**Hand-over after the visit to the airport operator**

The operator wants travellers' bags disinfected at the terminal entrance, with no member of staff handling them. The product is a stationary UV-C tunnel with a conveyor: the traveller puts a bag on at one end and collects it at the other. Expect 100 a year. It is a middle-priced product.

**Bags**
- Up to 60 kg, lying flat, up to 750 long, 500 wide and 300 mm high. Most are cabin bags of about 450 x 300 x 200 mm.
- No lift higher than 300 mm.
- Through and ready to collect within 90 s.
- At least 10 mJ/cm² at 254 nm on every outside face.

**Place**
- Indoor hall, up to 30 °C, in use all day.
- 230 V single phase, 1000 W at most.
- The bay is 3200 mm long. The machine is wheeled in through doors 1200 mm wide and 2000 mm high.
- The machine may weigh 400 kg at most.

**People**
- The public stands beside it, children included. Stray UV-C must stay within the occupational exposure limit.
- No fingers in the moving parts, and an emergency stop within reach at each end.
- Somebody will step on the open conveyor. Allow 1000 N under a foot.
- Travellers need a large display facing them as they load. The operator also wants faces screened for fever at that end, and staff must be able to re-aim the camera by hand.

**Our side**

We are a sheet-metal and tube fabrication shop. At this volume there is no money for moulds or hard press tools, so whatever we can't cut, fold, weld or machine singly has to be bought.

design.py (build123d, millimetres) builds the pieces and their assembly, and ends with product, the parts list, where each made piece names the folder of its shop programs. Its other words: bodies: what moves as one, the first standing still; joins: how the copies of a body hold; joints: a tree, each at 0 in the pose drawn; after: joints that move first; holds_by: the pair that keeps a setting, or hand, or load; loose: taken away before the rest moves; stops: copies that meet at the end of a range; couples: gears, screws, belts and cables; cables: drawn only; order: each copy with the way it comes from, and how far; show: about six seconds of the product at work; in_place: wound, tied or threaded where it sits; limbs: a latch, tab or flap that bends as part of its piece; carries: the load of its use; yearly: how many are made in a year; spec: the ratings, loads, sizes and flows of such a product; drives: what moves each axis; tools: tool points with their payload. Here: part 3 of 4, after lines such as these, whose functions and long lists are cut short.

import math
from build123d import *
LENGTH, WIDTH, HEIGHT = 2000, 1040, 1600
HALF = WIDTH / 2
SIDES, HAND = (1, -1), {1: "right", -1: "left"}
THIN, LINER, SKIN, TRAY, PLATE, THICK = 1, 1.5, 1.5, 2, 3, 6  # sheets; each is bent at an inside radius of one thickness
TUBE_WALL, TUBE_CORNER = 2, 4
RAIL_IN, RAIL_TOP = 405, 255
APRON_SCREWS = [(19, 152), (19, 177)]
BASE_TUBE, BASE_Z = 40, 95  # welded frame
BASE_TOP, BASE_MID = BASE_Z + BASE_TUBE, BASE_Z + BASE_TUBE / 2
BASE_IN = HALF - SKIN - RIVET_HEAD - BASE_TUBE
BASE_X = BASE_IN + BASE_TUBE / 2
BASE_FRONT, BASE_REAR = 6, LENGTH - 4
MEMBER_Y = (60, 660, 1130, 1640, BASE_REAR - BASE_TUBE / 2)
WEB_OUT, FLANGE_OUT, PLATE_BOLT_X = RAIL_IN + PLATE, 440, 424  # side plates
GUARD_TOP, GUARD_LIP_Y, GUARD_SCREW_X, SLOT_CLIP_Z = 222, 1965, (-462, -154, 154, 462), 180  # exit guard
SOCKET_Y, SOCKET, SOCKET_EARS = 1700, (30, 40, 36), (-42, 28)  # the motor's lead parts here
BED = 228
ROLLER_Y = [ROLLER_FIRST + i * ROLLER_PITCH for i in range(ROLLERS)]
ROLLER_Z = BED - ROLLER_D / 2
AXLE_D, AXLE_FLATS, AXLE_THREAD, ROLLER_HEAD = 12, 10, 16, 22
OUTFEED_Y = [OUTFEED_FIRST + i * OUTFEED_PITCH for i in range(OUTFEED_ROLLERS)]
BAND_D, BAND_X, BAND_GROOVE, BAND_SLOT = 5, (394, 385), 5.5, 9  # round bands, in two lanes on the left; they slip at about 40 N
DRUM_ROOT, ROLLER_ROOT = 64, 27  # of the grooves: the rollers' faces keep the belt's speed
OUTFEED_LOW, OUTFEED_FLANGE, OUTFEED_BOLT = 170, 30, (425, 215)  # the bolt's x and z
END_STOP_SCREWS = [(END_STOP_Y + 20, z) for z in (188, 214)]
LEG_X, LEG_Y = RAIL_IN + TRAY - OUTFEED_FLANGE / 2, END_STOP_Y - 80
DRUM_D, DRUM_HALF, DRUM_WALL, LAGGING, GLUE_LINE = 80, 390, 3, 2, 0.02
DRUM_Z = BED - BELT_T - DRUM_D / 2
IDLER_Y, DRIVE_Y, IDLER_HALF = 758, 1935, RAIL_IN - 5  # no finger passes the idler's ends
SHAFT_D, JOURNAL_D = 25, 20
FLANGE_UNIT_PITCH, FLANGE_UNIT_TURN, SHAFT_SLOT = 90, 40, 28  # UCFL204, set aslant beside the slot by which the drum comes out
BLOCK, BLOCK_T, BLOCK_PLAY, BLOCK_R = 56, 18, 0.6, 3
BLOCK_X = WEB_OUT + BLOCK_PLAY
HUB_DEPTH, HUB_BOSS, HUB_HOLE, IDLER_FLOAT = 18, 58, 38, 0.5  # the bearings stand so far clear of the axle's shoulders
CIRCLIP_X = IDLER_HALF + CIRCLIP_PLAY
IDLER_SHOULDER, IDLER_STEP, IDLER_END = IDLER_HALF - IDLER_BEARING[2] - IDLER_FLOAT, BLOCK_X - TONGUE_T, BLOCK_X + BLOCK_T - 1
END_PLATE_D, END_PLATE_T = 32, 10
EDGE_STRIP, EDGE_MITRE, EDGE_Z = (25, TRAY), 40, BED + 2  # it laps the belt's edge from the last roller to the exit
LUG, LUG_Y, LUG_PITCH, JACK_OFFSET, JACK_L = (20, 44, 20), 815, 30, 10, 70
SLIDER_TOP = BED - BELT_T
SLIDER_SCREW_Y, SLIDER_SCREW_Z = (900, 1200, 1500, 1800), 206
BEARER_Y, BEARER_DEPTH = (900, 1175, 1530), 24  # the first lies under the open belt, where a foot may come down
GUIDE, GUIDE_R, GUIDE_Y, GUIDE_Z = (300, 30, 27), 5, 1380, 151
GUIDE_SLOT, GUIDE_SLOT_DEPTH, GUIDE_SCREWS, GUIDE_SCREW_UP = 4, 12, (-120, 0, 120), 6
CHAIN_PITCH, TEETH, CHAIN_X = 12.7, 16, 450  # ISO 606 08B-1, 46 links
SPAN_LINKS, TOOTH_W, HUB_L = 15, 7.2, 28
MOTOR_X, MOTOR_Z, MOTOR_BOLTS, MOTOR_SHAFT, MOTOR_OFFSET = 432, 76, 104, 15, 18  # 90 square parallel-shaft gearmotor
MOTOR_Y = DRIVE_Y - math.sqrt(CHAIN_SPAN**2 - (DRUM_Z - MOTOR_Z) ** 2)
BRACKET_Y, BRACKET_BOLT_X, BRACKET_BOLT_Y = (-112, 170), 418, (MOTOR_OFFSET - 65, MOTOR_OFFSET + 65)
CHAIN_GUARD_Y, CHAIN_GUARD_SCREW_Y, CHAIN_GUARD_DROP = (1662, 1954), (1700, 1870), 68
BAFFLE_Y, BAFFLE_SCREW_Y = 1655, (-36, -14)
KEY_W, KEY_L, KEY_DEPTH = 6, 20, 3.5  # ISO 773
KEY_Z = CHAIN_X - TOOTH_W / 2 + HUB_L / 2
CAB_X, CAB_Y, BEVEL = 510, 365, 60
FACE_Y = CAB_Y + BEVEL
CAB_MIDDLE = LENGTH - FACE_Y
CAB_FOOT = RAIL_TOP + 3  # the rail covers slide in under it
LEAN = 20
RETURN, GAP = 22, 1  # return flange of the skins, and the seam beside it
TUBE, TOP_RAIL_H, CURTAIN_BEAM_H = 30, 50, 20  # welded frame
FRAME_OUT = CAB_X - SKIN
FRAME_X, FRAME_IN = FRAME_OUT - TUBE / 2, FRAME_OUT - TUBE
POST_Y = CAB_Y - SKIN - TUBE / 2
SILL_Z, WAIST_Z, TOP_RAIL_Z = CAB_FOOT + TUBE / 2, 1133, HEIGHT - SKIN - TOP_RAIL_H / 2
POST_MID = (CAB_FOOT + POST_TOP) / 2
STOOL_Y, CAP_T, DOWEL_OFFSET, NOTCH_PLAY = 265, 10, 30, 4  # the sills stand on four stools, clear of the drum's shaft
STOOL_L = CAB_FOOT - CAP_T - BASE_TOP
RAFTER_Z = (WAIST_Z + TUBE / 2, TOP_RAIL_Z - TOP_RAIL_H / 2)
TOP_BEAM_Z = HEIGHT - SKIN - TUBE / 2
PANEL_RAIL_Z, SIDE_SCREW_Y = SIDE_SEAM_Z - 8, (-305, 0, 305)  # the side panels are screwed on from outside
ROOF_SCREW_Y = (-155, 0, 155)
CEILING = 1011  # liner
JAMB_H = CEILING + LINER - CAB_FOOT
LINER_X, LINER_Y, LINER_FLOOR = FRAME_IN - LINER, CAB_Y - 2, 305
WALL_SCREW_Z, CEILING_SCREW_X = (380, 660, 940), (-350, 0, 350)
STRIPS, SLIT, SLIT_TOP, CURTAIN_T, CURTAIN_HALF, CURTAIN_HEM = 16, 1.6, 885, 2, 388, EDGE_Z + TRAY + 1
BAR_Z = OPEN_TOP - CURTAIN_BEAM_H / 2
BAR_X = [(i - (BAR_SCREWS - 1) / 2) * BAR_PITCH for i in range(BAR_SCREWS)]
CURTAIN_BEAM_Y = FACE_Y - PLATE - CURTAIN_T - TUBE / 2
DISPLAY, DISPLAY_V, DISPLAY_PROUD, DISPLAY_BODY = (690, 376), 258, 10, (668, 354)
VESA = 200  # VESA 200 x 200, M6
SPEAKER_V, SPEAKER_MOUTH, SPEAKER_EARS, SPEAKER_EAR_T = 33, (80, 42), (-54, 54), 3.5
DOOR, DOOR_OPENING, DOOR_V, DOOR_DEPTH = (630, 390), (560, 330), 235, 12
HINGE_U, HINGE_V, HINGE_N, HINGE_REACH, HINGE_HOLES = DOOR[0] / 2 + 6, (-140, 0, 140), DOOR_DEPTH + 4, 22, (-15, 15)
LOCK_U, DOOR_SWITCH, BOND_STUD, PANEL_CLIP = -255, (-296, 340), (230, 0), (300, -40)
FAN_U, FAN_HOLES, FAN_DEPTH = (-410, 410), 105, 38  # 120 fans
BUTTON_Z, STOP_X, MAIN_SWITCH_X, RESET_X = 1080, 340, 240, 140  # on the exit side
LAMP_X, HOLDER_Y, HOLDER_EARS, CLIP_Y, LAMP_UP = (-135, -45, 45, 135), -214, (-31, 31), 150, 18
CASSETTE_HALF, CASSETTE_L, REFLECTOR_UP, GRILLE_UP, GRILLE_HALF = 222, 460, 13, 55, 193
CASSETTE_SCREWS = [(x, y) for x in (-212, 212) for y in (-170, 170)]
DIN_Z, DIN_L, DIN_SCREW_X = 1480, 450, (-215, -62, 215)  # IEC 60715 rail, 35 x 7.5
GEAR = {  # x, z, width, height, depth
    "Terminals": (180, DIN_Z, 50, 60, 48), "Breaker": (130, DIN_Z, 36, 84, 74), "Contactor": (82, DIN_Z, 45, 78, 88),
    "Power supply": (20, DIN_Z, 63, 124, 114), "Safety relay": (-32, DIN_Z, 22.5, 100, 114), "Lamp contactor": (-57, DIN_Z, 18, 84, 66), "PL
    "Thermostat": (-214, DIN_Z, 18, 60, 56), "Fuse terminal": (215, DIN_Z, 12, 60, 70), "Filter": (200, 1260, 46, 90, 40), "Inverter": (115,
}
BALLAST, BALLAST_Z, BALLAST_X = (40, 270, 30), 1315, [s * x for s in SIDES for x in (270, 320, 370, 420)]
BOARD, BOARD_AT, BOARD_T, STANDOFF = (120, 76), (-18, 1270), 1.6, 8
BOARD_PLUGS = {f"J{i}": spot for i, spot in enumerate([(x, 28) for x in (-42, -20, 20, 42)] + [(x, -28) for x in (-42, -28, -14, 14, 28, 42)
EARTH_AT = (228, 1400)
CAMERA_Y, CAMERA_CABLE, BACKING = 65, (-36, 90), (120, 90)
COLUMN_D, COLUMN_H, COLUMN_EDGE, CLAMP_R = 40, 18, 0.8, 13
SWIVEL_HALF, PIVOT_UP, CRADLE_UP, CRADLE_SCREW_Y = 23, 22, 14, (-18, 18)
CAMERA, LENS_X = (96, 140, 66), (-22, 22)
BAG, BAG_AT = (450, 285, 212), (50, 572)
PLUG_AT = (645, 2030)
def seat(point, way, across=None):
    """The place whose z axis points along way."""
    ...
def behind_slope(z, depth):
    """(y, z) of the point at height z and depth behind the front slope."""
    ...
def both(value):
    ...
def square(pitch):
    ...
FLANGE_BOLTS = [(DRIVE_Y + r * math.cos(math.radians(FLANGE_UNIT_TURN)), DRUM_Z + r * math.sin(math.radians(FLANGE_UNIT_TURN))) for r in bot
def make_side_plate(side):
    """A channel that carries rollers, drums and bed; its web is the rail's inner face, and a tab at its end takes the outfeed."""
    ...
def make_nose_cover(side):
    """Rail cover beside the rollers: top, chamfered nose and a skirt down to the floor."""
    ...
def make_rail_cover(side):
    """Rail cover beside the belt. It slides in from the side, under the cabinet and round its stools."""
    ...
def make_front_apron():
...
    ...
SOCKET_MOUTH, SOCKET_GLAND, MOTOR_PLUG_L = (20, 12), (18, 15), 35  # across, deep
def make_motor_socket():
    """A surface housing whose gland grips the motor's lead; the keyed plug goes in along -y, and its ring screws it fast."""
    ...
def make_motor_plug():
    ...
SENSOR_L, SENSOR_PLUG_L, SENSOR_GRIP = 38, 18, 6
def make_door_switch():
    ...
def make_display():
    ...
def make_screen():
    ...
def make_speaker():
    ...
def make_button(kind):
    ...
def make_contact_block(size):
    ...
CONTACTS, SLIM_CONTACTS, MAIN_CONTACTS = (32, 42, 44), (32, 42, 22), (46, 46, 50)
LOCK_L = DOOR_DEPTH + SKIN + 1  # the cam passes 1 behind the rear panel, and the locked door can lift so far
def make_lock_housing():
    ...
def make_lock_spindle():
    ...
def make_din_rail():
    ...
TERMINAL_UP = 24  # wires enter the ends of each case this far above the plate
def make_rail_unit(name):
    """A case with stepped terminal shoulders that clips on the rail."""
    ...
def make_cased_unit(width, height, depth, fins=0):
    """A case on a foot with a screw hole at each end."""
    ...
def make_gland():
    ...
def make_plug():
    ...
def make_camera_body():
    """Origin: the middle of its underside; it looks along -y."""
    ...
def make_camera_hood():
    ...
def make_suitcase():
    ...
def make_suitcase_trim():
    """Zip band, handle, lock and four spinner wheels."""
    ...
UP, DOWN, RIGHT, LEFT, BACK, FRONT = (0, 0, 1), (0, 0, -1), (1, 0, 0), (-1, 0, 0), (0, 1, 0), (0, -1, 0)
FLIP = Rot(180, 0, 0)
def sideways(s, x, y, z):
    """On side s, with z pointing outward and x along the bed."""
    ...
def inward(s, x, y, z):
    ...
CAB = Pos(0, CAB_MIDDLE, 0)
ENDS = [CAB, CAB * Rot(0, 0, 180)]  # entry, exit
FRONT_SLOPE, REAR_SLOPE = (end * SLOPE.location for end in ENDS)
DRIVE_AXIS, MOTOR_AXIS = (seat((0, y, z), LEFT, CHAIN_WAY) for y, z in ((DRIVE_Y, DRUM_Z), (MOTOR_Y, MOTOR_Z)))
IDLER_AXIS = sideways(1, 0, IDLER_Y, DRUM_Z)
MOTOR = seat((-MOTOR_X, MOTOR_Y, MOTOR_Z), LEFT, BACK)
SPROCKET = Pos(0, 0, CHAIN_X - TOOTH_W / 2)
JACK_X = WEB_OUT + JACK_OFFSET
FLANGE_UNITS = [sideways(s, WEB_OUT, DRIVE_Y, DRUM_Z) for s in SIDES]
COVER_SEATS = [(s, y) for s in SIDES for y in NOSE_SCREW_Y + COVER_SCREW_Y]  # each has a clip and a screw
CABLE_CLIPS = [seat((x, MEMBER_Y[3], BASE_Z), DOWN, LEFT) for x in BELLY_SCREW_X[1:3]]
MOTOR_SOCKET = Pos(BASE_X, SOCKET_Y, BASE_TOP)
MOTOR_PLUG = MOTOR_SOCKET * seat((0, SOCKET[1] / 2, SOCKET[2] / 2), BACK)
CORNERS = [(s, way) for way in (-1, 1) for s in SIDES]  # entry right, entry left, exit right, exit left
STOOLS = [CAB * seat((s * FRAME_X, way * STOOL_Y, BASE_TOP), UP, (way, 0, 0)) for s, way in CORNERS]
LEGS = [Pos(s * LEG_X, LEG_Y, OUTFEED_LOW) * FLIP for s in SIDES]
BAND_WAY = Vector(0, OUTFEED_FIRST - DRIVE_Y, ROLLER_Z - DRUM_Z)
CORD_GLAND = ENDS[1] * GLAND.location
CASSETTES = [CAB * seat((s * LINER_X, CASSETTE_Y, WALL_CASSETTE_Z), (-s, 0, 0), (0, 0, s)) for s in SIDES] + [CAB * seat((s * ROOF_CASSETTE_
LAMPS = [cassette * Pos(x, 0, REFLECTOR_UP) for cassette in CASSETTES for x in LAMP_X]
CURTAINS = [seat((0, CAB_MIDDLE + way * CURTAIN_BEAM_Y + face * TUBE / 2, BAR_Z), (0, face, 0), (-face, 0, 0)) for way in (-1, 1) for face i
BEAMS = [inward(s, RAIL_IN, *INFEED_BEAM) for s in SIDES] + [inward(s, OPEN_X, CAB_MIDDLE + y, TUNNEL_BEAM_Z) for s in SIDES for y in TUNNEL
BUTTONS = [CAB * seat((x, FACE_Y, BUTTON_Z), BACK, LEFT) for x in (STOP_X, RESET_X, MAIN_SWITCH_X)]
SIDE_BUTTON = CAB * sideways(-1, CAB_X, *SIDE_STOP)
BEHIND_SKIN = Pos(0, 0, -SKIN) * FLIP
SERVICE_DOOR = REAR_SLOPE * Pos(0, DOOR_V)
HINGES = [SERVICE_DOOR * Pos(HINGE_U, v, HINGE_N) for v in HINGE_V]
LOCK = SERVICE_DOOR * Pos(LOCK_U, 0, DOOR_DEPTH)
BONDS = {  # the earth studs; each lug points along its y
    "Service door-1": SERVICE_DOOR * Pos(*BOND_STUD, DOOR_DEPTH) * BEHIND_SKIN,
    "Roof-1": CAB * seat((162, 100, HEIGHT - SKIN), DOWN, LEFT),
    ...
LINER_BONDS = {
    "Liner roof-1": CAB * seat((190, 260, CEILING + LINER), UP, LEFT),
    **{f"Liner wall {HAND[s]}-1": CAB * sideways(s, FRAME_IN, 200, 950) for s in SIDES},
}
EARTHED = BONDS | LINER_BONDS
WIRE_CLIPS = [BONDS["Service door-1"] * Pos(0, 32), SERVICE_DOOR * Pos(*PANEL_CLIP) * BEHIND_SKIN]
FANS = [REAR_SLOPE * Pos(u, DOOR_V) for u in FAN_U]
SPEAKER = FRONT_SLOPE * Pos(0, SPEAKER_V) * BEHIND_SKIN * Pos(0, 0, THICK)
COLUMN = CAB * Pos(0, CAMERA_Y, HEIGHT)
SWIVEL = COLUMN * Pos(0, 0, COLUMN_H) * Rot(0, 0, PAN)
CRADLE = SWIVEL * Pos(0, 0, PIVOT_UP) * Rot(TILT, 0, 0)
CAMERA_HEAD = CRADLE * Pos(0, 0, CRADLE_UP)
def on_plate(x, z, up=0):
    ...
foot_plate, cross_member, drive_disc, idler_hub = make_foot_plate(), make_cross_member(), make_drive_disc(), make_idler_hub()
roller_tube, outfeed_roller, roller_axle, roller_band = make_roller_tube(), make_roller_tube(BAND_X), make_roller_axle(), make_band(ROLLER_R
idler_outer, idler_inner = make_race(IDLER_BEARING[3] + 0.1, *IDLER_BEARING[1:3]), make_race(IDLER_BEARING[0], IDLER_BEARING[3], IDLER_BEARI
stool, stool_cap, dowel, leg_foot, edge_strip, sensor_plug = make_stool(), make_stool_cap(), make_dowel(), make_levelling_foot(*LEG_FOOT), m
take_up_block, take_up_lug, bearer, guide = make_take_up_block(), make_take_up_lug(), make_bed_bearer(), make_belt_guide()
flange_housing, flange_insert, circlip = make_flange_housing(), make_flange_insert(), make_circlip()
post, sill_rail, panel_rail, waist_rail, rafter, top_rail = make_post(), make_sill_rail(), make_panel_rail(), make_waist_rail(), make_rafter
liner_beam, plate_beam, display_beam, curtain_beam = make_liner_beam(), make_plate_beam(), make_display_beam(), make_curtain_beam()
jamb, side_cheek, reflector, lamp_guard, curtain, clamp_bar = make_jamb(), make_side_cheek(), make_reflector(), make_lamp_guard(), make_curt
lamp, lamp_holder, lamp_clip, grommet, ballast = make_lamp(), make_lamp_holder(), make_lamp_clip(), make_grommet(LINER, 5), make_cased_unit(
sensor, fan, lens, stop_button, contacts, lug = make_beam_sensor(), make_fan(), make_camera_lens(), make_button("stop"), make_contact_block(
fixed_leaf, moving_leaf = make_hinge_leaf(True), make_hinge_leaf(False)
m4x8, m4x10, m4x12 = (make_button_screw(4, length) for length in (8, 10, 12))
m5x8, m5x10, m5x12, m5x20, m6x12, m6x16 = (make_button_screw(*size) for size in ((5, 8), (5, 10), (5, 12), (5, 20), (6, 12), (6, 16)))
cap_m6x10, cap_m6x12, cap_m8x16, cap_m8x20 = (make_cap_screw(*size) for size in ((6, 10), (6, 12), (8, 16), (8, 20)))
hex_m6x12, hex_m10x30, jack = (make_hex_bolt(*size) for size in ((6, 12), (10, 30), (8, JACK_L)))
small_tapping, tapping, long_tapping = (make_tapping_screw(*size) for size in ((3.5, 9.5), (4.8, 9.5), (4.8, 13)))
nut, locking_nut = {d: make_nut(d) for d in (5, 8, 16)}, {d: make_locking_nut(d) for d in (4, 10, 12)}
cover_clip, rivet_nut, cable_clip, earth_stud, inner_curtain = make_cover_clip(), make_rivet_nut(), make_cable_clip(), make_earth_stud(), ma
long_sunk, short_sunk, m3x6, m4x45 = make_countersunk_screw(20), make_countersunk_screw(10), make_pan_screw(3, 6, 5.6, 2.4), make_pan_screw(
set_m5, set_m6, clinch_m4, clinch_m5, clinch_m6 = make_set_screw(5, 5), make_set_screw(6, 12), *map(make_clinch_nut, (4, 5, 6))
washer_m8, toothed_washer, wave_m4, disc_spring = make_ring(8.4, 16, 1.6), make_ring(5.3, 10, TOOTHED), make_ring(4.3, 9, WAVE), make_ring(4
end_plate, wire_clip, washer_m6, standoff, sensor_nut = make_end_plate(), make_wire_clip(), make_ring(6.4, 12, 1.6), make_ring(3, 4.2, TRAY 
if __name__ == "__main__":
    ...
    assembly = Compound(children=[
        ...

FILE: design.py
        Pos() * make_side_plate(1),  # Side plate right
        Pos() * make_side_plate(-1),  # Side plate left
        *[seat((s * RAIL_IN, 0, EDGE_Z + TRAY / 2), (0, 0, s), (s, 0, 0)) * edge_strip for s in SIDES],  # Edge strip
        *[seat((s * PLATE_BOLT_X, y, BASE_TOP - TUBE_WALL), DOWN) * cap_m6x10 for s in SIDES for y in MEMBER_Y],  # Side plate bolt
        *[Pos(s * PLATE_BOLT_X, y, BASE_TOP + PLATE) * clinch_m6 for s in SIDES for y in MEMBER_Y],  # Side plate nut
        *[Pos(-BRACKET_BOLT_X, MOTOR_Y + y, BASE_TOP + PLATE) * clinch_m6 for y in BRACKET_BOLT_Y],  # Side plate nut
        Pos() * make_nose_cover(1),  # Nose cover right
        Pos() * make_nose_cover(-1),  # Nose cover left
        Pos() * make_rail_cover(1),  # Rail cover right
        Pos() * make_rail_cover(-1),  # Rail cover left
        *[seat((s * (HALF - SKIN), y, BASE_TOP), UP, (s, 0, 0)) * cover_clip for s, y in COVER_SEATS],  # Cover clip
        *[sideways(s, BASE_IN + BASE_TUBE, y, BASE_MID) * rivet_nut for s, y in COVER_SEATS],  # Cover nut
        *[sideways(s, HALF, y, BASE_MID) * m5x12 for s, y in COVER_SEATS],  # Cover screw
        Pos(0, 0, BASE_Z) * make_belly_guard(),  # Belly guard
        *[seat((x, y, BASE_Z - THIN), DOWN) * tapping for x, y in BELLY_SCREWS],  # Belly screw
        *[place * cable_clip for place in CABLE_CLIPS],  # Cable clip
        *[place * Pos(0, 0, 1.2) * tapping for place in CABLE_CLIPS],  # Cable clip screw
        Pos() * make_front_apron(),  # Front apron
        *[inward(s, RAIL_IN - SKIN, y, z) * clinch_m5 for s in SIDES for y, z in APRON_SCREWS],  # Apron nut
        *[sideways(s, WEB_OUT, y, z) * m5x8 for s in SIDES for y, z in APRON_SCREWS],  # Apron screw
        Pos() * make_exit_guard(),  # Exit guard
        seat((-WEB_OUT - GAP, BASE_REAR, SLOT_CLIP_Z), FRONT, RIGHT) * cover_clip,  # Cover clip
        *[seat((x, BASE_REAR + TRAY, BASE_MID), BACK) * tapping for x in GUARD_SCREW_X],  # Exit guard screw
        MOTOR_SOCKET * make_motor_socket(),  # Motor socket
        *[MOTOR_SOCKET * Pos(0, y, 3) * small_tapping for y in SOCKET_EARS],  # Socket screw
        MOTOR_PLUG * make_motor_plug(),  # Motor plug
        CORD_GLAND * make_gland(),  # Cable gland
        CORD_GLAND * BEHIND_SKIN * make_nut(20, 24, 5),  # Gland nut
        seat((*PLUG_AT, 18), BACK, RIGHT) * make_plug(),  # Mains plug

        *[sideways(1, 0, y, ROLLER_Z) * roller_tube for y in ROLLER_Y],  # Roller tube
        *[sideways(1, 0, y, ROLLER_Z) * roller_axle for y in ROLLER_Y],  # Roller axle
        *[sideways(s, WEB_OUT, y, ROLLER_Z) * m6x16 for s in SIDES for y in ROLLER_Y],  # Roller screw

        Pos() * make_outfeed_side(1),  # Outfeed side right
        Pos() * make_outfeed_side(-1),  # Outfeed side left
        *[seat((x, BASE_REAR + 2 * TRAY, OUTFEED_BOLT[1]), BACK) * cap_m6x12 for x in both(-OUTFEED_BOLT[0])],  # Outfeed bolt
        *[seat((x, BASE_REAR - PLATE, OUTFEED_BOLT[1]), FRONT) * clinch_m6 for x in both(-OUTFEED_BOLT[0])],  # Outfeed nut
        *[sideways(-1, 0, y, ROLLER_Z) * outfeed_roller for y in OUTFEED_Y],  # Outfeed roller
        *[sideways(-1, 0, y, ROLLER_Z) * roller_axle for y in OUTFEED_Y],  # Outfeed axle
        *[sideways(s, RAIL_IN + TRAY, y, ROLLER_Z) * m6x12 for s in SIDES for y in OUTFEED_Y],  # Outfeed screw
        seat((-BAND_X[0], DRIVE_Y, DRUM_Z), LEFT, BAND_WAY) * make_band(DRUM_ROOT, BAND_WAY.length),  # Drive band
        *[seat((-BAND_X[i % 2], y, ROLLER_Z), LEFT, BACK) * roller_band for i, y in enumerate(OUTFEED_Y[:-1], 1)],  # Roller band
        Pos() * make_end_stop(),  # End stop
        *[inward(s, RAIL_IN - TRAY, y, z) * clinch_m5 for s in SIDES for y, z in END_STOP_SCREWS],  # End stop nut
        *[sideways(s, RAIL_IN + TRAY, y, z) * m5x8 for s in SIDES for y, z in END_STOP_SCREWS],  # End stop screw
        *[Pos(s * LEG_X, LEG_Y, 0) * leg_foot for s in SIDES],  # Leg foot
        *[place * Pos(0, 0, STOOL_L + CAP_T) * nut[8] for place in LEGS],  # Leg nut

        Pos(0, IDLER_Y, DRUM_Z) * make_belt(),  # Belt
        Pos(0, 0, SLIDER_TOP) * make_slider_bed(),  # Slider bed
        *[Pos(0, y, SLIDER_TOP - TRAY) * bearer for y in BEARER_Y],  # Bed bearer
        *[inward(s, RAIL_IN - TRAY, y, SLIDER_SCREW_Z) * clinch_m5 for s in SIDES for y in SLIDER_SCREW_Y],  # Bed nut
        *[sideways(s, WEB_OUT, y, SLIDER_SCREW_Z) * m5x10 for s in SIDES for y in SLIDER_SCREW_Y],  # Bed screw
        *[sideways(-s, -RAIL_IN, GUIDE_Y, GUIDE_Z) * guide for s in SIDES],  # Belt guide
        *[sideways(s, WEB_OUT, GUIDE_Y + y, GUIDE_Z + GUIDE_SCREW_UP) * m5x20 for s in SIDES for y in GUIDE_SCREWS],  # Guide screw
        IDLER_AXIS * make_idler_tube(),  # Idler tube
        IDLER_AXIS * make_idler_axle(),  # Idler axle
        *[sideways(s, IDLER_HALF, IDLER_Y, DRUM_Z) * idler_hub for s in SIDES],  # Idler hub
        Pos() * make_transfer_guard(),  # Transfer guard
        *[sideways(s, BLOCK_X, IDLER_Y, DRUM_Z) * take_up_block for s in SIDES],  # Take-up block
        *[sideways(s, IDLER_SHOULDER + IDLER_FLOAT, IDLER_Y, DRUM_Z) * idler_outer for s in SIDES],  # Idler bearing outer
        *[sideways(s, IDLER_SHOULDER + IDLER_FLOAT, IDLER_Y, DRUM_Z) * idler_inner for s in SIDES],  # Idler bearing inner
        *[sideways(s, CIRCLIP_X, IDLER_Y, DRUM_Z) * circlip for s in SIDES],  # Idler circlip
        *[sideways(s, BLOCK_X + BLOCK_T, IDLER_Y, DRUM_Z) * end_plate for s in SIDES],  # End plate
        *[sideways(s, BLOCK_X + BLOCK_T + END_PLATE_T, IDLER_Y, DRUM_Z) * cap_m8x20 for s in SIDES],  # End screw
        *[sideways(s, WEB_OUT, LUG_Y, DRUM_Z) * take_up_lug for s in SIDES],  # Take-up lug
        *[inward(s, RAIL_IN, LUG_Y, DRUM_Z + z) * m6x12 for s in SIDES for z in both(LUG_PITCH / 2)],  # Lug screw
        *[seat((s * JACK_X, IDLER_Y + BLOCK / 2 + JACK_L, DRUM_Z), BACK) * jack for s in SIDES],  # Jack screw
        *[seat((s * JACK_X, LUG_Y + LUG[0] / 2, DRUM_Z), BACK) * nut[8] for s in SIDES],  # Jack nut
        DRIVE_AXIS * make_drive_tube(),  # Drive tube
        DRIVE_AXIS * make_lagging(),  # Lagging
        DRIVE_AXIS * make_drive_shaft(),  # Drive shaft

        *[sideways(s, DRUM_HALF, DRIVE_Y, DRUM_Z) * drive_disc for s in SIDES],  # Drive disc
        *[place * Rot(0, 0, s * FLANGE_UNIT_TURN) * flange_housing for s, place in zip(SIDES, FLANGE_UNITS)],  # Flange housing
        *[place * flange_insert for place in FLANGE_UNITS],  # Flange insert
        *[place * seat((JOURNAL_D / 2 + 5, 0, 29), RIGHT) * set_m5 for place in FLANGE_UNITS],  # Insert screw
        *[inward(s, RAIL_IN, y, z) * hex_m10x30 for s in SIDES for y, z in FLANGE_BOLTS],  # Flange bolt
        *[sideways(s, WEB_OUT + 11, y, z) * locking_nut[10] for s in SIDES for y, z in FLANGE_BOLTS],  # Flange nut
        DRIVE_AXIS * Pos(0, 0, KEY_Z) * make_key(),  # Key
        DRIVE_AXIS * SPROCKET * make_sprocket(JOURNAL_D, KEY_W, 12.5),  # Drum sprocket
        MOTOR_AXIS * SPROCKET * make_sprocket(MOTOR_SHAFT, 5, 9.5),  # Motor sprocket
        *[axis * SPROCKET * seat((key_top + 12, 0, HUB_L / 2 + 2), RIGHT) * set_m6 for axis, key_top in ((DRIVE_AXIS, 12.5), (MOTOR_AXIS, 9.5))],  # Sprocket screw
        MOTOR_AXIS * Pos(0, 0, CHAIN_X) * make_chain(),  # Chain
        MOTOR * make_gearmotor_case(),  # Gearmotor case
        MOTOR_AXIS * Pos(0, 0, MOTOR_X) * make_gearmotor_shaft(),  # Gearmotor shaft
        Pos(-MOTOR_X, MOTOR_Y, MOTOR_Z) * make_motor_bracket(),  # Motor bracket
        *[MOTOR * Pos(x, y, PLATE) * cap_m6x12 for x, y in MOTOR_HOLES],  # Motor screw
        *[seat((-BRACKET_BOLT_X, MOTOR_Y + y, BASE_TOP - PLATE), DOWN) * washer_m6 for y in BRACKET_BOLT_Y],  # Bracket washer
        *[seat((-BRACKET_BOLT_X, MOTOR_Y + y, BASE_TOP - PLATE - 1.6), DOWN) * hex_m6x12 for y in BRACKET_BOLT_Y],  # Bracket bolt
        Pos(-BASE_IN, 0, BASE_Z) * make_chain_guard(),  # Chain guard
        *[seat((6 - BASE_X, y, BASE_Z - SKIN), DOWN) * tapping for y in CHAIN_GUARD_SCREW_Y],  # Chain guard screw
        Pos(-BASE_X, BAFFLE_Y, BASE_TOP) * make_chain_baffle(),  # Chain baffle
        *[Pos(-BASE_X, BAFFLE_Y + y, BASE_TOP + SKIN) * tapping for y in BAFFLE_SCREW_Y],  # Baffle screw

        *[CAB * seat((s * FRAME_X, way * POST_Y, POST_MID), UP, (s, 0, 0)) * post for s, way in CORNERS],  # Post
        *[place * Pos(0, 0, STOOL_L + CAP_T + TUBE_WALL) * washer_m8 for place in STOOLS],  # Sill washer
        *[place * Pos(0, 0, STOOL_L + CAP_T + TUBE_WALL + 1.6) * cap_m8x16 for place in STOOLS],  # Sill bolt
        *[end * Pos(FRAME_X, 0, SILL_Z) * sill_rail for end in ENDS],  # Sill rail
        *[end * Pos(FRAME_X, 0, PANEL_RAIL_Z) * panel_rail for end in ENDS],  # Panel rail
        *[CAB * Pos(s * FRAME_X, 0, WAIST_Z) * waist_rail for s in SIDES],  # Waist rail
        *[ENDS[way > 0] * Pos(-way * s * FRAME_X, *behind_slope(sum(RAFTER_Z) / 2, SKIN + TUBE / 2)) * Rot(-LEAN, 0, 0) * rafter for s, way in CORNERS],  # Rafter
        *[CAB * Pos(s * FRAME_X, 0, TOP_RAIL_Z) * top_rail for s in SIDES],  # Top rail
        *[end * Pos(0, -POST_Y, CEILING + LINER + TUBE / 2) * liner_beam for end in ENDS],  # Liner beam
        *[CAB * Pos(0, -TUBE / 2, z) * Rot(90, 0, 0) * plate_beam for z in (WAIST_Z, TOP_BEAM_Z)],  # Plate beam
        *[FRONT_SLOPE * Pos(0, DISPLAY_V + v, -SKIN - 1.5 * TUBE) * display_beam for v in both(VESA / 2)],  # Display beam
        *[end * Pos(0, -CURTAIN_BEAM_Y, BAR_Z) * curtain_beam for end in ENDS],  # Curtain beam
        *[CAB * seat((0, 0, CAB_FOOT + JAMB_H / 2), (0, 0, -s * way), (s, 0, 0)) * jamb for s, way in CORNERS],  # Jamb
        ENDS[0] * make_entry_surround(),  # Entry surround
        ENDS[1] * make_exit_surround(),  # Exit surround
        ENDS[0] * make_display_panel(),  # Display panel
        ENDS[1] * make_rear_panel(),  # Rear panel
        *[end * Pos(FRAME_OUT, 0, 0) * side_cheek for end in ENDS],  # Side cheek
        CAB * Pos(FRAME_OUT, 0, 0) * make_side_panel(1),  # Side panel right
        CAB * Pos(-FRAME_OUT, 0, 0) * make_side_panel(-1),  # Side panel left
        *[CAB * sideways(s, CAB_X, y, z) * tapping for s in SIDES for y, z in SIDE_SCREWS],  # Side screw
        CAB * make_roof(),  # Roof
        *[CAB * Pos(x, y, HEIGHT) * tapping for x in both(FRAME_X) for y in ROOF_SCREW_Y],  # Roof screw

        CAB * make_liner_wall(1),  # Liner wall right
        CAB * make_liner_wall(-1),  # Liner wall left
        CAB * make_liner_roof(),  # Liner roof
        *[inward(s, LINER_X, CAB_MIDDLE + y, z) * tapping for s in SIDES for y in both(POST_Y) for z in WALL_SCREW_Z],  # Liner wall screw
        *[CAB * seat((x, y, CEILING), DOWN) * tapping for x in CEILING_SCREW_X for y in both(POST_Y)],  # Liner roof screw
        *[cassette * Pos(x, y, -LINER) * FLIP * clinch_m4 for cassette in CASSETTES for x, y in CASSETTE_SCREWS],  # Liner nut
        *[cassette * reflector for cassette in CASSETTES],  # Reflector
        *[cassette * lamp_guard for cassette in CASSETTES],  # Lamp guard
        *[cassette * Pos(x, y, LINER + PLATE) * m4x10 for cassette in CASSETTES for x, y in CASSETTE_SCREWS],  # Cassette screw
        *[place * Pos(0, HOLDER_Y + 11, LAMP_UP) * lamp for place in LAMPS],  # Lamp
        *[place * Pos(0, HOLDER_Y) * lamp_holder for place in LAMPS],  # Lamp holder
        *[place * Pos(0, CLIP_Y) * lamp_clip for place in LAMPS],  # Lamp clip
        *[place * Pos(x, HOLDER_Y, 3) * small_tapping for place in LAMPS for x in HOLDER_EARS],  # Holder screw
        *[place * Pos(0, CLIP_Y, 0.8) * small_tapping for place in LAMPS],  # Clip screw
        *[place * Pos(0, HOLDER_Y, -REFLECTOR_UP) * grommet for place in LAMPS],  # Lamp grommet
        *[place * curtain for place in CURTAINS[::3]],  # Curtain
        *[place * inner_curtain for place in CURTAINS[1:3]],  # Inner curtain
        *[place * Pos(0, 0, CURTAIN_T) * clamp_bar for place in CURTAINS],  # Clamp bar
        *[place * Pos(x, 0, CURTAIN_T + PLATE) * long_tapping for place in CURTAINS for x in BAR_X],  # Curtain screw
        *[place * sensor for place in BEAMS],  # Beam sensor
        *[place * Pos(0, 0, -(PLATE if i < 2 else LINER)) * FLIP * sensor_nut for i, place in enumerate(BEAMS)],  # Sensor nut
        *[place * sensor_plug for place in BEAMS],  # Sensor plug

        FRONT_SLOPE * Pos(0, DISPLAY_V) * make_display(),  # Display
        FRONT_SLOPE * Pos(0, DISPLAY_V) * make_screen(),  # Screen
        *[FRONT_SLOPE * Pos(u, DISPLAY_V + v, -SKIN - TUBE - TUBE_WALL) * FLIP * cap_m6x12 for u, v in square(VESA)],  # Display screw
        SPEAKER * make_speaker(),  # Speaker
        SPEAKER * Pos(0, 0, -THICK) * make_speaker_frame(),  # Speaker frame
        *[SPEAKER * Pos(x, 0, SPEAKER_EAR_T) * m4x8 for x in SPEAKER_EARS],  # Speaker screw
        *[place * BEHIND_SKIN * fan for place in FANS],  # Fan
        *[place * Pos(x, y) * m4x45 for place in FANS for x, y in square(FAN_HOLES)],  # Fan screw
        *[place * BEHIND_SKIN * Pos(x, y, FAN_DEPTH) * locking_nut[4] for place in FANS for x, y in square(FAN_HOLES)],  # Fan nut
        *[place * stop_button for place in (BUTTONS[0], SIDE_BUTTON)],  # Stop button
        BUTTONS[1] * make_button("reset"),  # Reset button
        BUTTONS[2] * make_button("main"),  # Main switch knob
        *[place * BEHIND_SKIN * contacts for place in BUTTONS[:2]],  # Contact block
        SIDE_BUTTON * BEHIND_SKIN * make_contact_block(SLIM_CONTACTS),  # Slim contact block
        BUTTONS[2] * BEHIND_SKIN * make_contact_block(MAIN_CONTACTS),  # Main switch
        REAR_SLOPE * Pos(*DOOR_SWITCH) * make_door_switch(),  # Door switch
        REAR_SLOPE * Pos(*DOOR_SWITCH) * BEHIND_SKIN * make_nut(12, 18, 6),  # Door switch nut
        SERVICE_DOOR * make_service_door(),  # Service door
        *[place * fixed_leaf for place in HINGES],  # Hinge fixed leaf
        *[place * moving_leaf for place in HINGES],  # Hinge moving leaf
        *[place * Pos(HINGE_REACH, y) * long_sunk for place in HINGES for y in HINGE_HOLES],  # Hinge screw long
        *[place * Pos(-HINGE_REACH, y) * short_sunk for place in HINGES for y in HINGE_HOLES],  # Hinge screw short
        *[place * Pos(HINGE_REACH, y, -HINGE_N) * BEHIND_SKIN * clinch_m5 for place in HINGES for y in HINGE_HOLES],  # Panel nut
        *[place * Pos(-HINGE_REACH, y, DOOR_DEPTH - HINGE_N) * BEHIND_SKIN * clinch_m5 for place in HINGES for y in HINGE_HOLES],  # Door nut
        LOCK * make_lock_housing(),  # Lock housing
        LOCK * make_lock_spindle(),  # Lock spindle
        LOCK * BEHIND_SKIN * make_nut(19, 22, 4),  # Lock nut
        LOCK * Pos(0, 0, -LOCK_L) * make_lock_cam(),  # Lock cam
        LOCK * Pos(0, 0, -LOCK_L - PLATE) * FLIP * m5x8,  # Cam screw
        *[place * earth_stud for place in BONDS.values()],  # Earth stud
        *[place * earth_stud for place in LINER_BONDS.values()],  # Liner earth stud
        *[place * Pos(0, 0, STUD_BASE) * lug for place in EARTHED.values()],  # Earth lug
        *[place * Pos(0, 0, STUD_BASE + LUG_T) * toothed_washer for place in EARTHED.values()],  # Toothed washer
        *[place * Pos(0, 0, STUD_BASE + LUG_T + TOOTHED) * nut[5] for place in EARTHED.values()],  # Bond nut
        *[place * wire_clip for place in WIRE_CLIPS],  # Wire clip

        CAB * make_electrical_plate(),  # Electrical plate
        *[on_plate(x, z) * tapping for x, z in PANEL_SCREWS],  # Plate screw
        on_plate(0, DIN_Z) * make_din_rail(),  # DIN rail
        *[on_plate(x, DIN_Z, 1) * small_tapping for x in DIN_SCREW_X],  # Rail screw
        on_plate(*GEAR["Terminals"][:2]) * make_rail_unit("Terminals"),  # Terminals
        on_plate(*GEAR["Breaker"][:2]) * make_rail_unit("Breaker"),  # Breaker
        on_plate(*GEAR["Contactor"][:2]) * make_rail_unit("Contactor"),  # Contactor
        on_plate(*GEAR["Power supply"][:2]) * make_rail_unit("Power supply"),  # Power supply
        on_plate(*GEAR["Safety relay"][:2]) * make_rail_unit("Safety relay"),  # Safety relay
        on_plate(*GEAR["Lamp contactor"][:2]) * make_rail_unit("Lamp contactor"),  # Lamp contactor
        on_plate(*GEAR["PLC"][:2]) * make_rail_unit("PLC"),  # PLC
        on_plate(*GEAR["Thermostat"][:2]) * make_rail_unit("Thermostat"),  # Thermostat
        on_plate(*GEAR["Fuse terminal"][:2]) * make_rail_unit("Fuse terminal"),  # Fuse terminal
        on_plate(*GEAR["Filter"][:2]) * make_cased_unit(*GEAR["Filter"][2:]),  # Filter
        on_plate(*GEAR["Inverter"][:2]) * make_cased_unit(*GEAR["Inverter"][2:], fins=5),  # Inverter
        on_plate(*GEAR["Computer"][:2]) * make_cased_unit(*GEAR["Computer"][2:], fins=13),  # Computer
        *[on_plate(x, BALLAST_Z) * ballast for x in BALLAST_X],  # Ballast
        *[on_plate(x, z, 1.5) * small_tapping for x, z in GEAR_SCREWS],  # Gear screw
        *[on_plate(x, z, -TRAY) * standoff for x, z in STANDOFFS],  # Standoff
        on_plate(*BOARD_AT, STANDOFF) * make_interface_board(),  # Interface board
        *[on_plate(x, z, STANDOFF + BOARD_T) * m3x6 for x, z in STANDOFFS],  # Board screw
        on_plate(*EARTH_AT) * lug,  # Earth lug
        on_plate(*EARTH_AT, LUG_T) * toothed_washer,  # Toothed washer
        on_plate(*EARTH_AT, LUG_T + TOOTHED) * m5x8,  # Earth screw
        on_plate(*EARTH_AT, -TRAY) * FLIP * clinch_m5,  # Earth nut

        COLUMN * make_camera_column(),  # Camera column
        SWIVEL * make_camera_swivel(),  # Camera swivel
        CRADLE * make_camera_cradle(),  # Camera cradle
        COLUMN * Pos(0, 0, COLUMN_H + PLATE) * make_ring(5.3, 10, WAVE),  # Pan washer
        *[place * disc_spring for place in (COLUMN * Pos(0, CLAMP_R, COLUMN_H + PLATE), *[SWIVEL * sideways(s, SWIVEL_HALF + TRAY, 0, PIVOT_UP - CLAMP_R) for s in SIDES])],  # Clamp spring
        COLUMN * Pos(0, 0, -SKIN) * make_camera_backing(),  # Camera backing
        *[COLUMN * place * m5x12 for place in (BEHIND_SKIN * Pos(0, 0, PLATE), Pos(0, 0, COLUMN_H + PLATE + WAVE))],  # Column screw
        *[COLUMN * Pos(0, CLAMP_R) * place * m4x10 for place in (BEHIND_SKIN * Pos(0, 0, PLATE), Pos(0, 0, COLUMN_H + PLATE + DISC_SPRING))],  # Pan screw
        *[SWIVEL * sideways(s, SWIVEL_HALF + TRAY, 0, PIVOT_UP) * wave_m4 for s in SIDES],  # Tilt washer
        *[SWIVEL * sideways(s, SWIVEL_HALF + TRAY + washer, 0, z) * m4x12 for z, washer in ((PIVOT_UP, WAVE), (PIVOT_UP - CLAMP_R, DISC_SPRING)) for s in SIDES],  # Tilt screw
        *[SWIVEL * inward(s, SWIVEL_HALF - PLATE, 0, z) * locking_nut[4] for z in (PIVOT_UP, PIVOT_UP - CLAMP_R) for s in SIDES],  # Tilt nut
        CAMERA_HEAD * make_camera_body(),  # Camera body
        CAMERA_HEAD * make_camera_hood(),  # Camera hood
        *[CAMERA_HEAD * seat((x, 8 - CAMERA[1] / 2, CAMERA[2] / 2), FRONT) * lens for x in LENS_X],  # Camera lens
        *[CAMERA_HEAD * Pos(0, y, -TRAY) * FLIP * m4x8 for y in CRADLE_SCREW_Y],  # Camera screw
        CAB * Pos(*CAMERA_CABLE, HEIGHT) * grommet,  # Roof grommet

        Pos(*BAG_AT, BED) * make_suitcase(),  # Suitcase
        Pos(*BAG_AT, BED) * make_suitcase_trim(),  # Suitcase trim
    ])


# ================================================================ cables
def where(place, *point):
    return tuple((place * Pos(*point)).position)


def heading(place, way):
    return tuple((place * Pos(*way)).position - place.position)


def stations(points, d, body="frame"):
    """Points and headings along a run whose corners are bent at three and a quarter diameters."""
    corners = [Vector(p) for p in points]
    ways = [(b - a).normalized() for a, b in zip(corners, corners[1:])]
    along = [(corners[0], ways[0])]
    for corner, u, v in zip(corners[1:], ways, ways[1:]):
        reach = 3.25 * d * math.tan(math.radians(u.get_angle(v)) / 2)
        along += [(corner - u * reach, u), (corner + v * reach, v)]
    return [[body, list(point), list(way)] for point, way in along + [(corners[-1], ways[-1])]]


def cable(d, colour, *points):
    """A cable on the frame; y counts from the cabinet's middle."""
    return {"d": d, "finish": f"{colour} plastic", "through": stations([(x, y + CAB_MIDDLE, z) for x, y, z in points], d)}


def terminal(name, end, across=0, up=TERMINAL_UP):
    """Where a wire enters the top (1) or bottom (-1) of a case on the plate."""
    x, z, _, height, _ = GEAR[name]
    return (x + across, TRAY + up, z + end * height / 2)


def jumper(d, colour, a, b, z):
    """From terminal to terminal by way of the height z."""
    return cable(d, colour, a, (*a[:2], z), (*b[:2], z), b)


def into_board(plug, z, out=45):
    """The last corners of a lead that arrives at height z and enters its socket on the board."""
    x, level = BOARD_AT[0] - BOARD_PLUGS[plug][0], BOARD_AT[1] + BOARD_PLUGS[plug][1]
    return [(x, out, z), (x, out, level), (x, TRAY + STANDOFF + BOARD_T, level)]


def rise_to(point, z):
    return [(*point[:2], z), point]


def in_cabinet(place, *point):
    x, y, z = where(place, *point)
    return (x, y - CAB_MIDDLE, z)


def lamp_lead(cassette, i):
    """Four cores from a holder to its ballast: behind the liner, over its roof and up the plate."""
    s, on_roof = SIDES[cassette % 2], cassette > 1
    lane = i if s > 0 else 3 - i
    start = in_cabinet(LAMPS[4 * cassette + i], 0, HOLDER_Y, 0)
    lane = 3 - lane if on_roof else lane
    ballast = BALLAST_X[lane // 2 + (0 if on_roof else 2)] + (-9, 9)[lane % 2]
    end = (s * ballast, TRAY + 16, BALLAST_Z - BALLAST[1] / 2)
    if on_roof:
        y, z = start[1] + 50, CEILING + 45 + 5 * lane
        return cable(4, "white", start, (*start[:2], z), (start[0], y, z), (end[0], y, z), *rise_to(end, z))
    x, z = s * (FRAME_OUT - 2.5 - 3.5 * lane), CEILING + 35 - 5 * lane
    return cable(4, "white", start, (x, *start[1:]), (x, start[1], z), (end[0], start[1], z), *rise_to(end, z))


def up_the_side(s, x, y, z):
    """From x under the liner's foot, aslant over the sill, and up behind the side panel to z."""
    drop = FRAME_IN - (CAB_FOOT + TUBE + LINER_FLOOR - LINER) / 2
    return [(s * x, y, x - drop), (s * FRAME_X, y, FRAME_X - drop), (s * FRAME_X, y, z)]


def beam_lead(i):
    """From a beam sensor's plug to the board; the infeed pair comes along the rails and through their front notches."""
    start = x, y, z = in_cabinet(BEAMS[i], 0, 0, -SENSOR_L - SENSOR_PLUG_L)
    s, level = math.copysign(1, x), CEILING + 70 + 4 * i
    last = into_board(f"J{(5, 10, 6, 7, 9, 8)[i]}", level, 50 + 5 * i)
    if i < 2:
        first, y, lane = [(s * 475, y, z), (s * 475, -NOTCH_Y, z), *up_the_side(s, 475, -NOTCH_Y, OVER_LINER)], -NOTCH_Y, s * 461
    else:
        first, lane = up_the_side(s, 458, y, OVER_LINER), s * 440
    return cable(4, "black", start, *first, (lane, y, OVER_LINER), (lane, y, level), (lane, last[0][1], level), *last)


def button_lead(i, end, lane):
    start = in_cabinet(BUTTONS[i], 0, 0, -SKIN - CONTACTS[2])
    return cable(4, "yellow", start, (start[0], lane, BUTTON_Z), (end[0], lane, BUTTON_Z), (end[0], lane, end[2] - 40), *rise_to(end, end[2] - 40))


def side_stop_lead(end):
    """It hangs in a loop, so that the side panel can be stood aside."""
    start = x, y, _ = in_cabinet(SIDE_BUTTON, 0, -SLIM_CONTACTS[1] / 2, -SKIN - SLIM_CONTACTS[2] / 2)
    riser, level = y - 30, CEILING + 52
    return cable(4, "yellow", start, (x, y, 340), (x, riser, 340), (x, riser, OVER_LINER), (-450, riser, OVER_LINER), (-450, riser, level), (-450, 150, level),
                 (end[0], 150, level), (end[0], 150, end[2] - 40), *rise_to(end, end[2] - 40))


def fan_lead(i):
    start, clear = in_cabinet(FANS[i], 0, 0, -SKIN - FAN_DEPTH), in_cabinet(FANS[i], 0, 0, -90)
    last = into_board(("J3", "J4")[i], clear[2] - 15, 140)
    return cable(3, "black", start, clear, (clear[0], 140, clear[2] - 15), *last)


def display_lead(d, u, across):
    end, start, clear = terminal("Computer", -1, across), *(in_cabinet(FRONT_SLOPE, u, DISPLAY_V, -depth) for depth in (SKIN + TUBE, 110))
    return cable(d, "black", start, clear, (*clear[:2], CEILING + 40), *rise_to(end, CEILING + 40))


def camera_lead():
    """It hangs in a loop behind the camera, which gives for the whole pan and tilt."""
    (x, y), end = CAMERA_CABLE, terminal("Computer", 1, -40)
    lead = cable(5, "black", (-85, 165, HEIGHT + 45), (-85, 115, HEIGHT + 32), (x, y, HEIGHT + 26), (x, y, HEIGHT - 30), (x, 150, HEIGHT - 30), (-215, 150, HEIGHT - 30), (-215, 150, 1390), *rise_to(end, 1390))
    lead["through"][:0] = [["camera", list(where(CAMERA_HEAD, -24, CAMERA[1] / 2, 24)), list(heading(CAMERA_HEAD, BACK))]]
    return lead


def door_bond():
    """Between a clip on the door and one on the panel it hangs in a loop, which lets the door open fully."""
    end, place, (u, v), skin = terminal("Terminals", 1, -22, 12), BONDS["Service door-1"], PANEL_CLIP, -SKIN - LUG_END[2]
    loop = [(BOND_STUD[0], v - 60, -25), (BOND_STUD[0], v - 150, -60), (u, v - 150, -60), (u, v - 40, skin), (u, v + 30, skin), (u, v + 70, -60)]
    lead = cable(3, "green", *[in_cabinet(SERVICE_DOOR, *point) for point in loop], (-u, 180, end[2] + 22), (end[0], 180, end[2] + 22), *rise_to(end, end[2] + 22))
    lead["through"][:0] = [["service door", list(point), list(heading(place, BACK))] for point in (where(place, *LUG_END), where(WIRE_CLIPS[0], 0, 6, LUG_END[2]))]
    return lead


def bond(host, side, across, *corners):
    """An earth wire from its stud, by the corners, to the top (1) or bottom (-1) of the terminals."""
    end = terminal("Terminals", side, across, 12)
    (_, y, z), level = corners[-1], end[2] + side * 22
    run = [in_cabinet(EARTHED[host], *LUG_END), *corners, (end[0], y, z), (end[0], y, level), *rise_to(end, level)]
    return cable(3, "green", *[point for point, before in zip(run, [(0, 0, 0), *run]) if math.dist(point, before) > 1])


# Supply rails
#   230 V 10 A: plug, gland, main switch, filter, 30 mA breaker, terminals; 4.3 A are drawn
#   230 V switched: the contactor feeds the inverter (0.8 A) and, through the lamp contactor, eight ballasts (2.8 A);
#     the PLC can drop the lamp contactor, so that the belt can be jogged and tracked with the lamps off; it also drops it once the belt
#     has stood 20 s, as a long bag at the end stop holds the exit strips up, and the next bag waits before the curtain until the lamps have run up
#   3 x 230 V 0.7 A: the inverter drives the belt's gearmotor, which has no brake and no encoder; its lead is screened, with a plug on the base
#   24 V 10 A: the power supply feeds the computer with display and, through a 2.5 A fuse for their thin leads, the safety relay with its coils,
#     the PLC and the interface board (1.4 A in all; the board has a 2 A fuse of its own)
# Stop circuit: a stop button at each end and the door switch go to the safety relay in two channels, with the reset button.
#   One output holds the contactor's coil; the others hold the lamp contactor's coil and the inverter's safe torque off, so that lamps and belt
#   are each cut twice. Both contactors' mirror contacts come back in their coils' cables: if one welds, the relay can't be reset.
# Interface board: J1 24 V, J2 PLC, J3 and J4 fans, J5 to J7 beam receivers, J8 to J10 beam emitters.
# The PLC sets the inverter's speed and talks to the computer by RS-485; the computer takes display, speaker and, with its power, the camera.
# Earth: plate, door, roof, side panels, cabinet frame, base frame and the three liners each have a stud and a wire of their own;
#   the motor has a core in its cable, and the reflectors are screwed to the bare liners.
# Air: both fans blow out, 110 cubic metres an hour each against 35 Pa. 90 come in at the curtains, past the lamps (576 W), behind all four
#   reflectors and through the liners' vents; the rest comes cool through the rails' notches and the slots. Tunnel and bay run about 12 K
#   above the room, and at 45 C the thermostat has the PLC put the lamps out.
MAIN_SWITCH_Y = FACE_Y - SKIN - MAIN_CONTACTS[2]
NOTCH_Y, OVER_LINER = STOOL_Y - 25, CEILING + 13
CORD_RISER, MOTOR_GLAND = in_cabinet(CORD_GLAND, 0, 0, -38), in_cabinet(MOTOR, MOTOR_OFFSET - 60, 0, -170)
SOCKET_IN, PLUG_OUT = in_cabinet(MOTOR_PLUG, 0, 0, -SOCKET[1] - SOCKET_GLAND[1]), in_cabinet(MOTOR_PLUG, 0, 0, MOTOR_PLUG_L)
CLIPPED = (MEMBER_Y[3] + CLIP_EYE[0] - CAB_MIDDLE, BASE_Z - CLIP_EYE[1])
SIDE_WIRE, LINER_WIRE = FRAME_OUT - LUG_END[2], FRAME_IN + LUG_END[2]
BALLAST_TOPS = [(x, TRAY + 16, BALLAST_Z + BALLAST[1] / 2) for x in BALLAST_X]
PLUG_Y = PLUG_AT[1] - CAB_MIDDLE
CABLES = [
    cable(9, "black", (PLUG_AT[0], PLUG_Y, 18), (PLUG_AT[0], PLUG_Y - 170, 10), (550, PLUG_Y - 190, 60), (548, PLUG_Y + 10, 255), in_cabinet(CORD_GLAND, 0, 0, 90), CORD_RISER,
          (*CORD_RISER[:2], CEILING + 14), *rise_to((MAIN_SWITCH_X, FACE_Y - 28, BUTTON_Z - MAIN_CONTACTS[1] / 2), CEILING + 14)),
    cable(7, "black", (MAIN_SWITCH_X, MAIN_SWITCH_Y, BUTTON_Z), (MAIN_SWITCH_X, 330, BUTTON_Z), (MAIN_SWITCH_X, 250, BUTTON_Z - 10), *rise_to(terminal("Filter", -1, 12), BUTTON_Z - 10)),
    jumper(6, "black", terminal("Filter", 1, -12), terminal("Breaker", -1), 1385),
    jumper(6, "black", terminal("Breaker", 1), terminal("Terminals", 1, -6), 1550),
    jumper(6, "black", terminal("Terminals", -1, -12), terminal("Contactor", -1, 14), 1412),
    jumper(5, "black", terminal("Terminals", 1, 8), terminal("Power supply", 1, 18), 1562),
    jumper(3, "green", terminal("Terminals", -1, 18), (EARTH_AT[0], TRAY + 2.5, EARTH_AT[1] + 20), 1436),
    jumper(6, "black", terminal("Contactor", -1, -14, 40), terminal("Inverter", 1, 14, 60), 1380),
    jumper(6, "black", terminal("Contactor", 1, 12, 45), terminal("Lamp contactor", 1, 0, 40), 1570),
    jumper(6, "black", terminal("Lamp contactor", 1, 0, 14), BALLAST_TOPS[0], 1570),
    jumper(6, "black", terminal("Lamp contactor", 1, 0, 28), BALLAST_TOPS[4], 1570),
    jumper(3, "blue", terminal("PLC", -1, 54, 40), terminal("Lamp contactor", -1, 0, 40), 1420),
    *[jumper(5, "black", BALLAST_TOPS[i], BALLAST_TOPS[i + 1], 1485) for i in (0, 1, 2, 4, 5, 6)],
    cable(8, "grey", MOTOR_GLAND, (-240, *MOTOR_GLAND[1:]), (-190, *CLIPPED), (400, *CLIPPED), (460, 15, CLIPPED[1]), (460, 15, SOCKET_IN[2]), (BASE_X, 65, SOCKET_IN[2]), SOCKET_IN),
    cable(8, "grey", PLUG_OUT, (BASE_X, NOTCH_Y - 38, PLUG_OUT[2]), (460, NOTCH_Y, PLUG_OUT[2]), *up_the_side(1, 460, NOTCH_Y, CEILING + 24),
          (390, NOTCH_Y, CEILING + 24), (390, 90, CEILING + 45), *rise_to(terminal("Inverter", -1, 0, 88), CEILING + 45)),
    jumper(5, "blue", terminal("Power supply", 1, -10, 36), terminal("Fuse terminal", 1, 0, 36), 1560),
    jumper(4, "blue", terminal("Fuse terminal", -1, 0, 46), terminal("Safety relay", -1, 7, 48), 1398),
    jumper(4, "blue", terminal("Safety relay", 1, -6, 52), terminal("PLC", 1, 40, 52), 1558),
    jumper(5, "blue", terminal("Power supply", -1, -20), terminal("Computer", 1, 40), 1375),
    cable(4, "blue", *rise_to(terminal("Fuse terminal", -1, 0, 38), 1368)[::-1], *into_board("J1", 1368)),
    jumper(3, "yellow", terminal("Safety relay", 1, 0, 55), terminal("Contactor", 1, -12, 55), 1554),
    jumper(3, "yellow", terminal("Safety relay", -1, -6, 12), terminal("Lamp contactor", -1, -4, 12), 1415),
    jumper(3, "yellow", terminal("Safety relay", -1, 7, 34), terminal("Inverter", 1, 0, 30), 1345),
    *[jumper(3, "blue", terminal("Thermostat", end), terminal("PLC", end, -50), DIN_Z + end * 65) for end in SIDES],

    jumper(3, "yellow", terminal("Safety relay", -1, 6), terminal("PLC", -1, 54), 1412),
    cable(6, "grey", *rise_to(terminal("PLC", -1, 36, 43), 1390)[::-1], *into_board("J2", 1390)),
    jumper(4, "grey", terminal("PLC", -1, 18, 52), terminal("Inverter", 1, -20, 52), 1360),
    jumper(4, "grey", terminal("PLC", -1, -10), terminal("Computer", 1, -10), 1390),
    button_lead(0, terminal("Safety relay", -1, 7, 70), 150),
    side_stop_lead(terminal("Safety relay", -1, -7, 70)),
    button_lead(1, terminal("Safety relay", -1, 0, 60), 160),
    cable(4, "yellow", in_cabinet(REAR_SLOPE, *DOOR_SWITCH, -42), in_cabinet(REAR_SLOPE, *DOOR_SWITCH, -80), (250, 135, 1400), *rise_to(terminal("Safety relay", -1, 0, 76), 1400)),
    display_lead(6, -200, -30),
    display_lead(5, -150, 20),
    cable(3, "black", in_cabinet(SPEAKER, 0, 0, 20), in_cabinet(SPEAKER, 0, 0, 70), (0, -200, CEILING + 90), *rise_to(terminal("Computer", -1, 45), CEILING + 90)),
    camera_lead(),
    door_bond(),
    bond("Roof-1", 1, -18, (162, 150, HEIGHT - SKIN - LUG_END[2])),
    *[bond(f"Side panel {HAND[s]}-1", -1, 4 + 12 * s, (s * SIDE_WIRE, 130, 640), (s * SIDE_WIRE, 100, 640), (s * SIDE_WIRE, 100, OVER_LINER)) for s in SIDES],
    bond("Liner beam-2", -1, -2, (-100, 175, CEILING + LINER + TUBE + LUG_END[2])),
    bond("Base rail right-1", -1, 4, *[(450, y, BASE_TOP + LUG_END[2]) for y in (305, NOTCH_Y - 18)], *up_the_side(1, 450, NOTCH_Y - 18, OVER_LINER), (450, NOTCH_Y - 18, OVER_LINER), (450, 183, CEILING + 45)),
    bond("Liner roof-1", -1, 10, (190, 191, CEILING + LINER + LUG_END[2])),
    bond("Liner wall right-1", -1, -18, (LINER_WIRE, 200, CEILING + 20)),
    bond("Liner wall left-1", -1, -22, (-LINER_WIRE, 200, CEILING + 20)),
    *[fan_lead(i) for i in range(len(FANS))],
    *[beam_lead(i) for i in range(len(BEAMS))],
    *[lamp_lead(cassette, i) for cassette in range(len(CASSETTES)) for i in range(len(LAMP_X))],
]


# ================================================================ pieces
def made(folder, material, finish, **more):
    return {"folder": folder, "material": material, "finish": finish, **more}


def unit(name, finish, grams, *threads, **more):
    return {"bought": name, "finish": finish, "grams": grams, **({"threads": list(threads)} if threads else {}), **more}


def thread(male, d, pitch, start, end):
    return {"male": male, "d": d, "pitch": pitch, "from": list(start), "to": list(end)}


def along_z(male, d, pitch, z0, z1, spot=(0, 0)):
    return thread(male, d, pitch, (*spot, z0), (*spot, z1))


def stud_unit(material):
    return unit("earth stud M5 x 10 on a weld base 25", "steel", 7, along_z(True, 5, 0.8, STUD_BASE, STUD_TOP), material=material)


S235, DC01, INOX = "mild steel S235", "steel DC01", "stainless steel 304"
GREY, WHITE, ZINC, BRIGHT, BLACK = "#8c8a92 paint", "#f2f0ec paint", "zinc steel", "stainless steel", "black plastic"
MADE = {
    (S235, GREY): ["Base rail right", "Base rail left", "Cross member", "Rear member", "Foot plate", "Stool", "Stool cap", "Side plate right", "Side plate left", "Edge strip",
                   "Motor bracket", "Drive tube", "Drive shaft", "Drive disc"],
    (DC01, GREY): ["Nose cover right", "Nose cover left", "Rail cover right", "Rail cover left", "Front apron", "Exit guard", "Chain guard", "Chain baffle", "Cover clip",
                   "Transfer guard", "Outfeed side right", "Outfeed side left", "End stop"],
    (S235, WHITE): ["Post", "Sill rail", "Panel rail", "Waist rail", "Rafter", "Top rail", "Liner beam", "Plate beam", "Display beam", "Curtain beam", "Speaker frame"],
    (DC01, WHITE): ["Jamb", "Entry surround", "Exit surround", "Display panel", "Rear panel", "Side cheek", "Side panel right", "Side panel left", "Roof", "Service door",
                    "Camera swivel", "Camera cradle"],
    (S235, ZINC): ["Idler tube", "Idler hub", "End plate", "Take-up lug", "Lock cam", "Camera backing"],
    ("steel C45", ZINC): ["Idler axle"],
    (INOX, BRIGHT): ["Slider bed", "Bed bearer", "Liner wall right", "Liner wall left", "Liner roof", "Lamp guard", "Clamp bar"],
    ("aluminium 6061-T6", "aluminium"): ["Take-up block"],
    ("aluminium 6061-T6", WHITE): ["Camera column"],
    ("aluminium 5052-H32", "aluminium"): ["Reflector"],
    ("galvanised steel DX51D", ZINC): ["Electrical plate", "Belly guard"],
    ("HDPE", "white plastic"): ["Belt guide"],
    ("rubber EPDM", "black rubber"): ["Curtain", "Inner curtain", "Lagging"],
    ("FR4", "green plastic"): ["Interface board"],
}
# Metric screws without a locking nut or washer go in with medium thread lock; clinch nuts in stainless sheet are of the hardened kind.
# The camera's pan and tilt screws are tightened only until the wave washers lie flat and the disc springs are pressed in by 0.15; the two in the column's top get thread lock too.
STANDARD = {
    "ISO7380 M4x8": ["Speaker screw", "Camera screw"], "ISO7380 M4x10": ["Cassette screw", "Pan screw"], "ISO7380 M4x12": ["Tilt screw"], "ISO7045 M4x45": ["Fan screw"],
    "ISO7380 M5x8": ["Apron screw", "End stop screw", "Cam screw", "Earth screw"], "ISO7380 M5x10": ["Bed screw"], "ISO7380 M5x12": ["Cover screw", "Column screw"], "ISO7380 M5x20": ["Guide screw"],
    "ISO7380 M6x12": ["Lug screw", "Outfeed screw"], "ISO7380 M6x16": ["Roller screw"],
    "ISO4762 M6x10": ["Side plate bolt"], "ISO4762 M6x12": ["Motor screw", "Display screw", "Outfeed bolt"], "ISO4762 M8x16": ["Sill bolt"], "ISO4762 M8x20": ["End screw"],
    "ISO4017 M6x12": ["Bracket bolt"], f"ISO4017 M8x{JACK_L}": ["Jack screw"], "ISO4017 M10x30": ["Flange bolt"],
    "ISO10642 M5x20": ["Hinge screw long"], "ISO10642 M5x10": ["Hinge screw short"], "ISO7045 M3x6": ["Board screw"], "ISO4026 M5x5": ["Insert screw"], "ISO4026 M6x12": ["Sprocket screw"],
    "TAPPING 3.5x9.5": ["Holder screw", "Clip screw", "Rail screw", "Gear screw", "Socket screw"],
    "TAPPING 4.8x9.5": ["Exit guard screw", "Chain guard screw", "Baffle screw", "Belly screw", "Cable clip screw", "Roof screw", "Liner wall screw", "Liner roof screw", "Plate screw"],
    "ISO2338 8x20": ["Dowel"], "ISO7089 M6": ["Bracket washer"], "ISO7089 M8": ["Sill washer"], "DIN137 M5": ["Pan washer"], "DIN137 M4": ["Tilt washer"],
    "ISO4032 M5": ["Bond nut"], "ISO4032 M8": ["Jack nut", "Leg nut"], "ISO4032 M16": ["Foot nut"], "ISO4035 M8x1": ["Sensor nut"], "ISO4035 M12x1": ["Door switch nut"],
    "ISO10511 M4": ["Fan nut", "Tilt nut"], "ISO7040 M10": ["Flange nut"], "ISO7040 M12": ["Castor nut"],
    "CLINCH M4": ["Liner nut"], "CLINCH M5": ["Panel nut", "Door nut", "Bed nut", "Apron nut", "End stop nut", "Earth nut"], "CLINCH M6": ["Side plate nut", "Outfeed nut"], "STANDOFF M3x10": ["Standoff"],
    "BEARING 6204": ["Idler bearing outer", "Idler bearing inner"],
}
ROLLER_UNIT = "conveyor roller 38 x 1.5 stainless, 810 between frames, axle 12 tapped M6"
GROOVED_UNIT, BAND_UNIT = f"{ROLLER_UNIT}, with two grooves for round belts", "round belt 5, UV-resistant"
AXLE_THREADS = [along_z(False, 6, 1, way * RAIL_IN, way * (RAIL_IN - AXLE_THREAD)) for way in SIDES]
GEARMOTOR = "gear motor 90 square, 3 x 230 V 120 W 1400 rpm, 60:1"
CAMERA_UNIT, DISPLAY_UNIT = "thermal and video network camera 5 W with hood", "open-frame display 29 inch 24 V 45 W"
HINGE_UNIT, FLANGE_UNIT, CASTOR_UNIT = "offset torque hinge 50, 3.5 N m", "flange bearing unit UCFL204", "swivel castor 63, stem M12 x 25, 150 kg"
LOCK_UNIT = "cam lock 19 with detents and a keyed wing knob"
SWITCH_UNIT = "main switch with lockable rotary knob, two poles, 230 V 20 A"
BUTTON_THREAD, BLOCK_THREAD = along_z(True, 22, 1, 0, -16), along_z(False, 22, 1, 0, 17)
UNITS = {
    "Curtain screw": {"bought": "TAPPING 4.8x13", "finish": "blackened steel"}, "Side screw": {"bought": "TAPPING 4.8x9.5", "finish": WHITE},
    "Roller tube": unit(ROLLER_UNIT, BRIGHT, 1140), "Roller axle": unit(ROLLER_UNIT, ZINC, 715, *AXLE_THREADS),
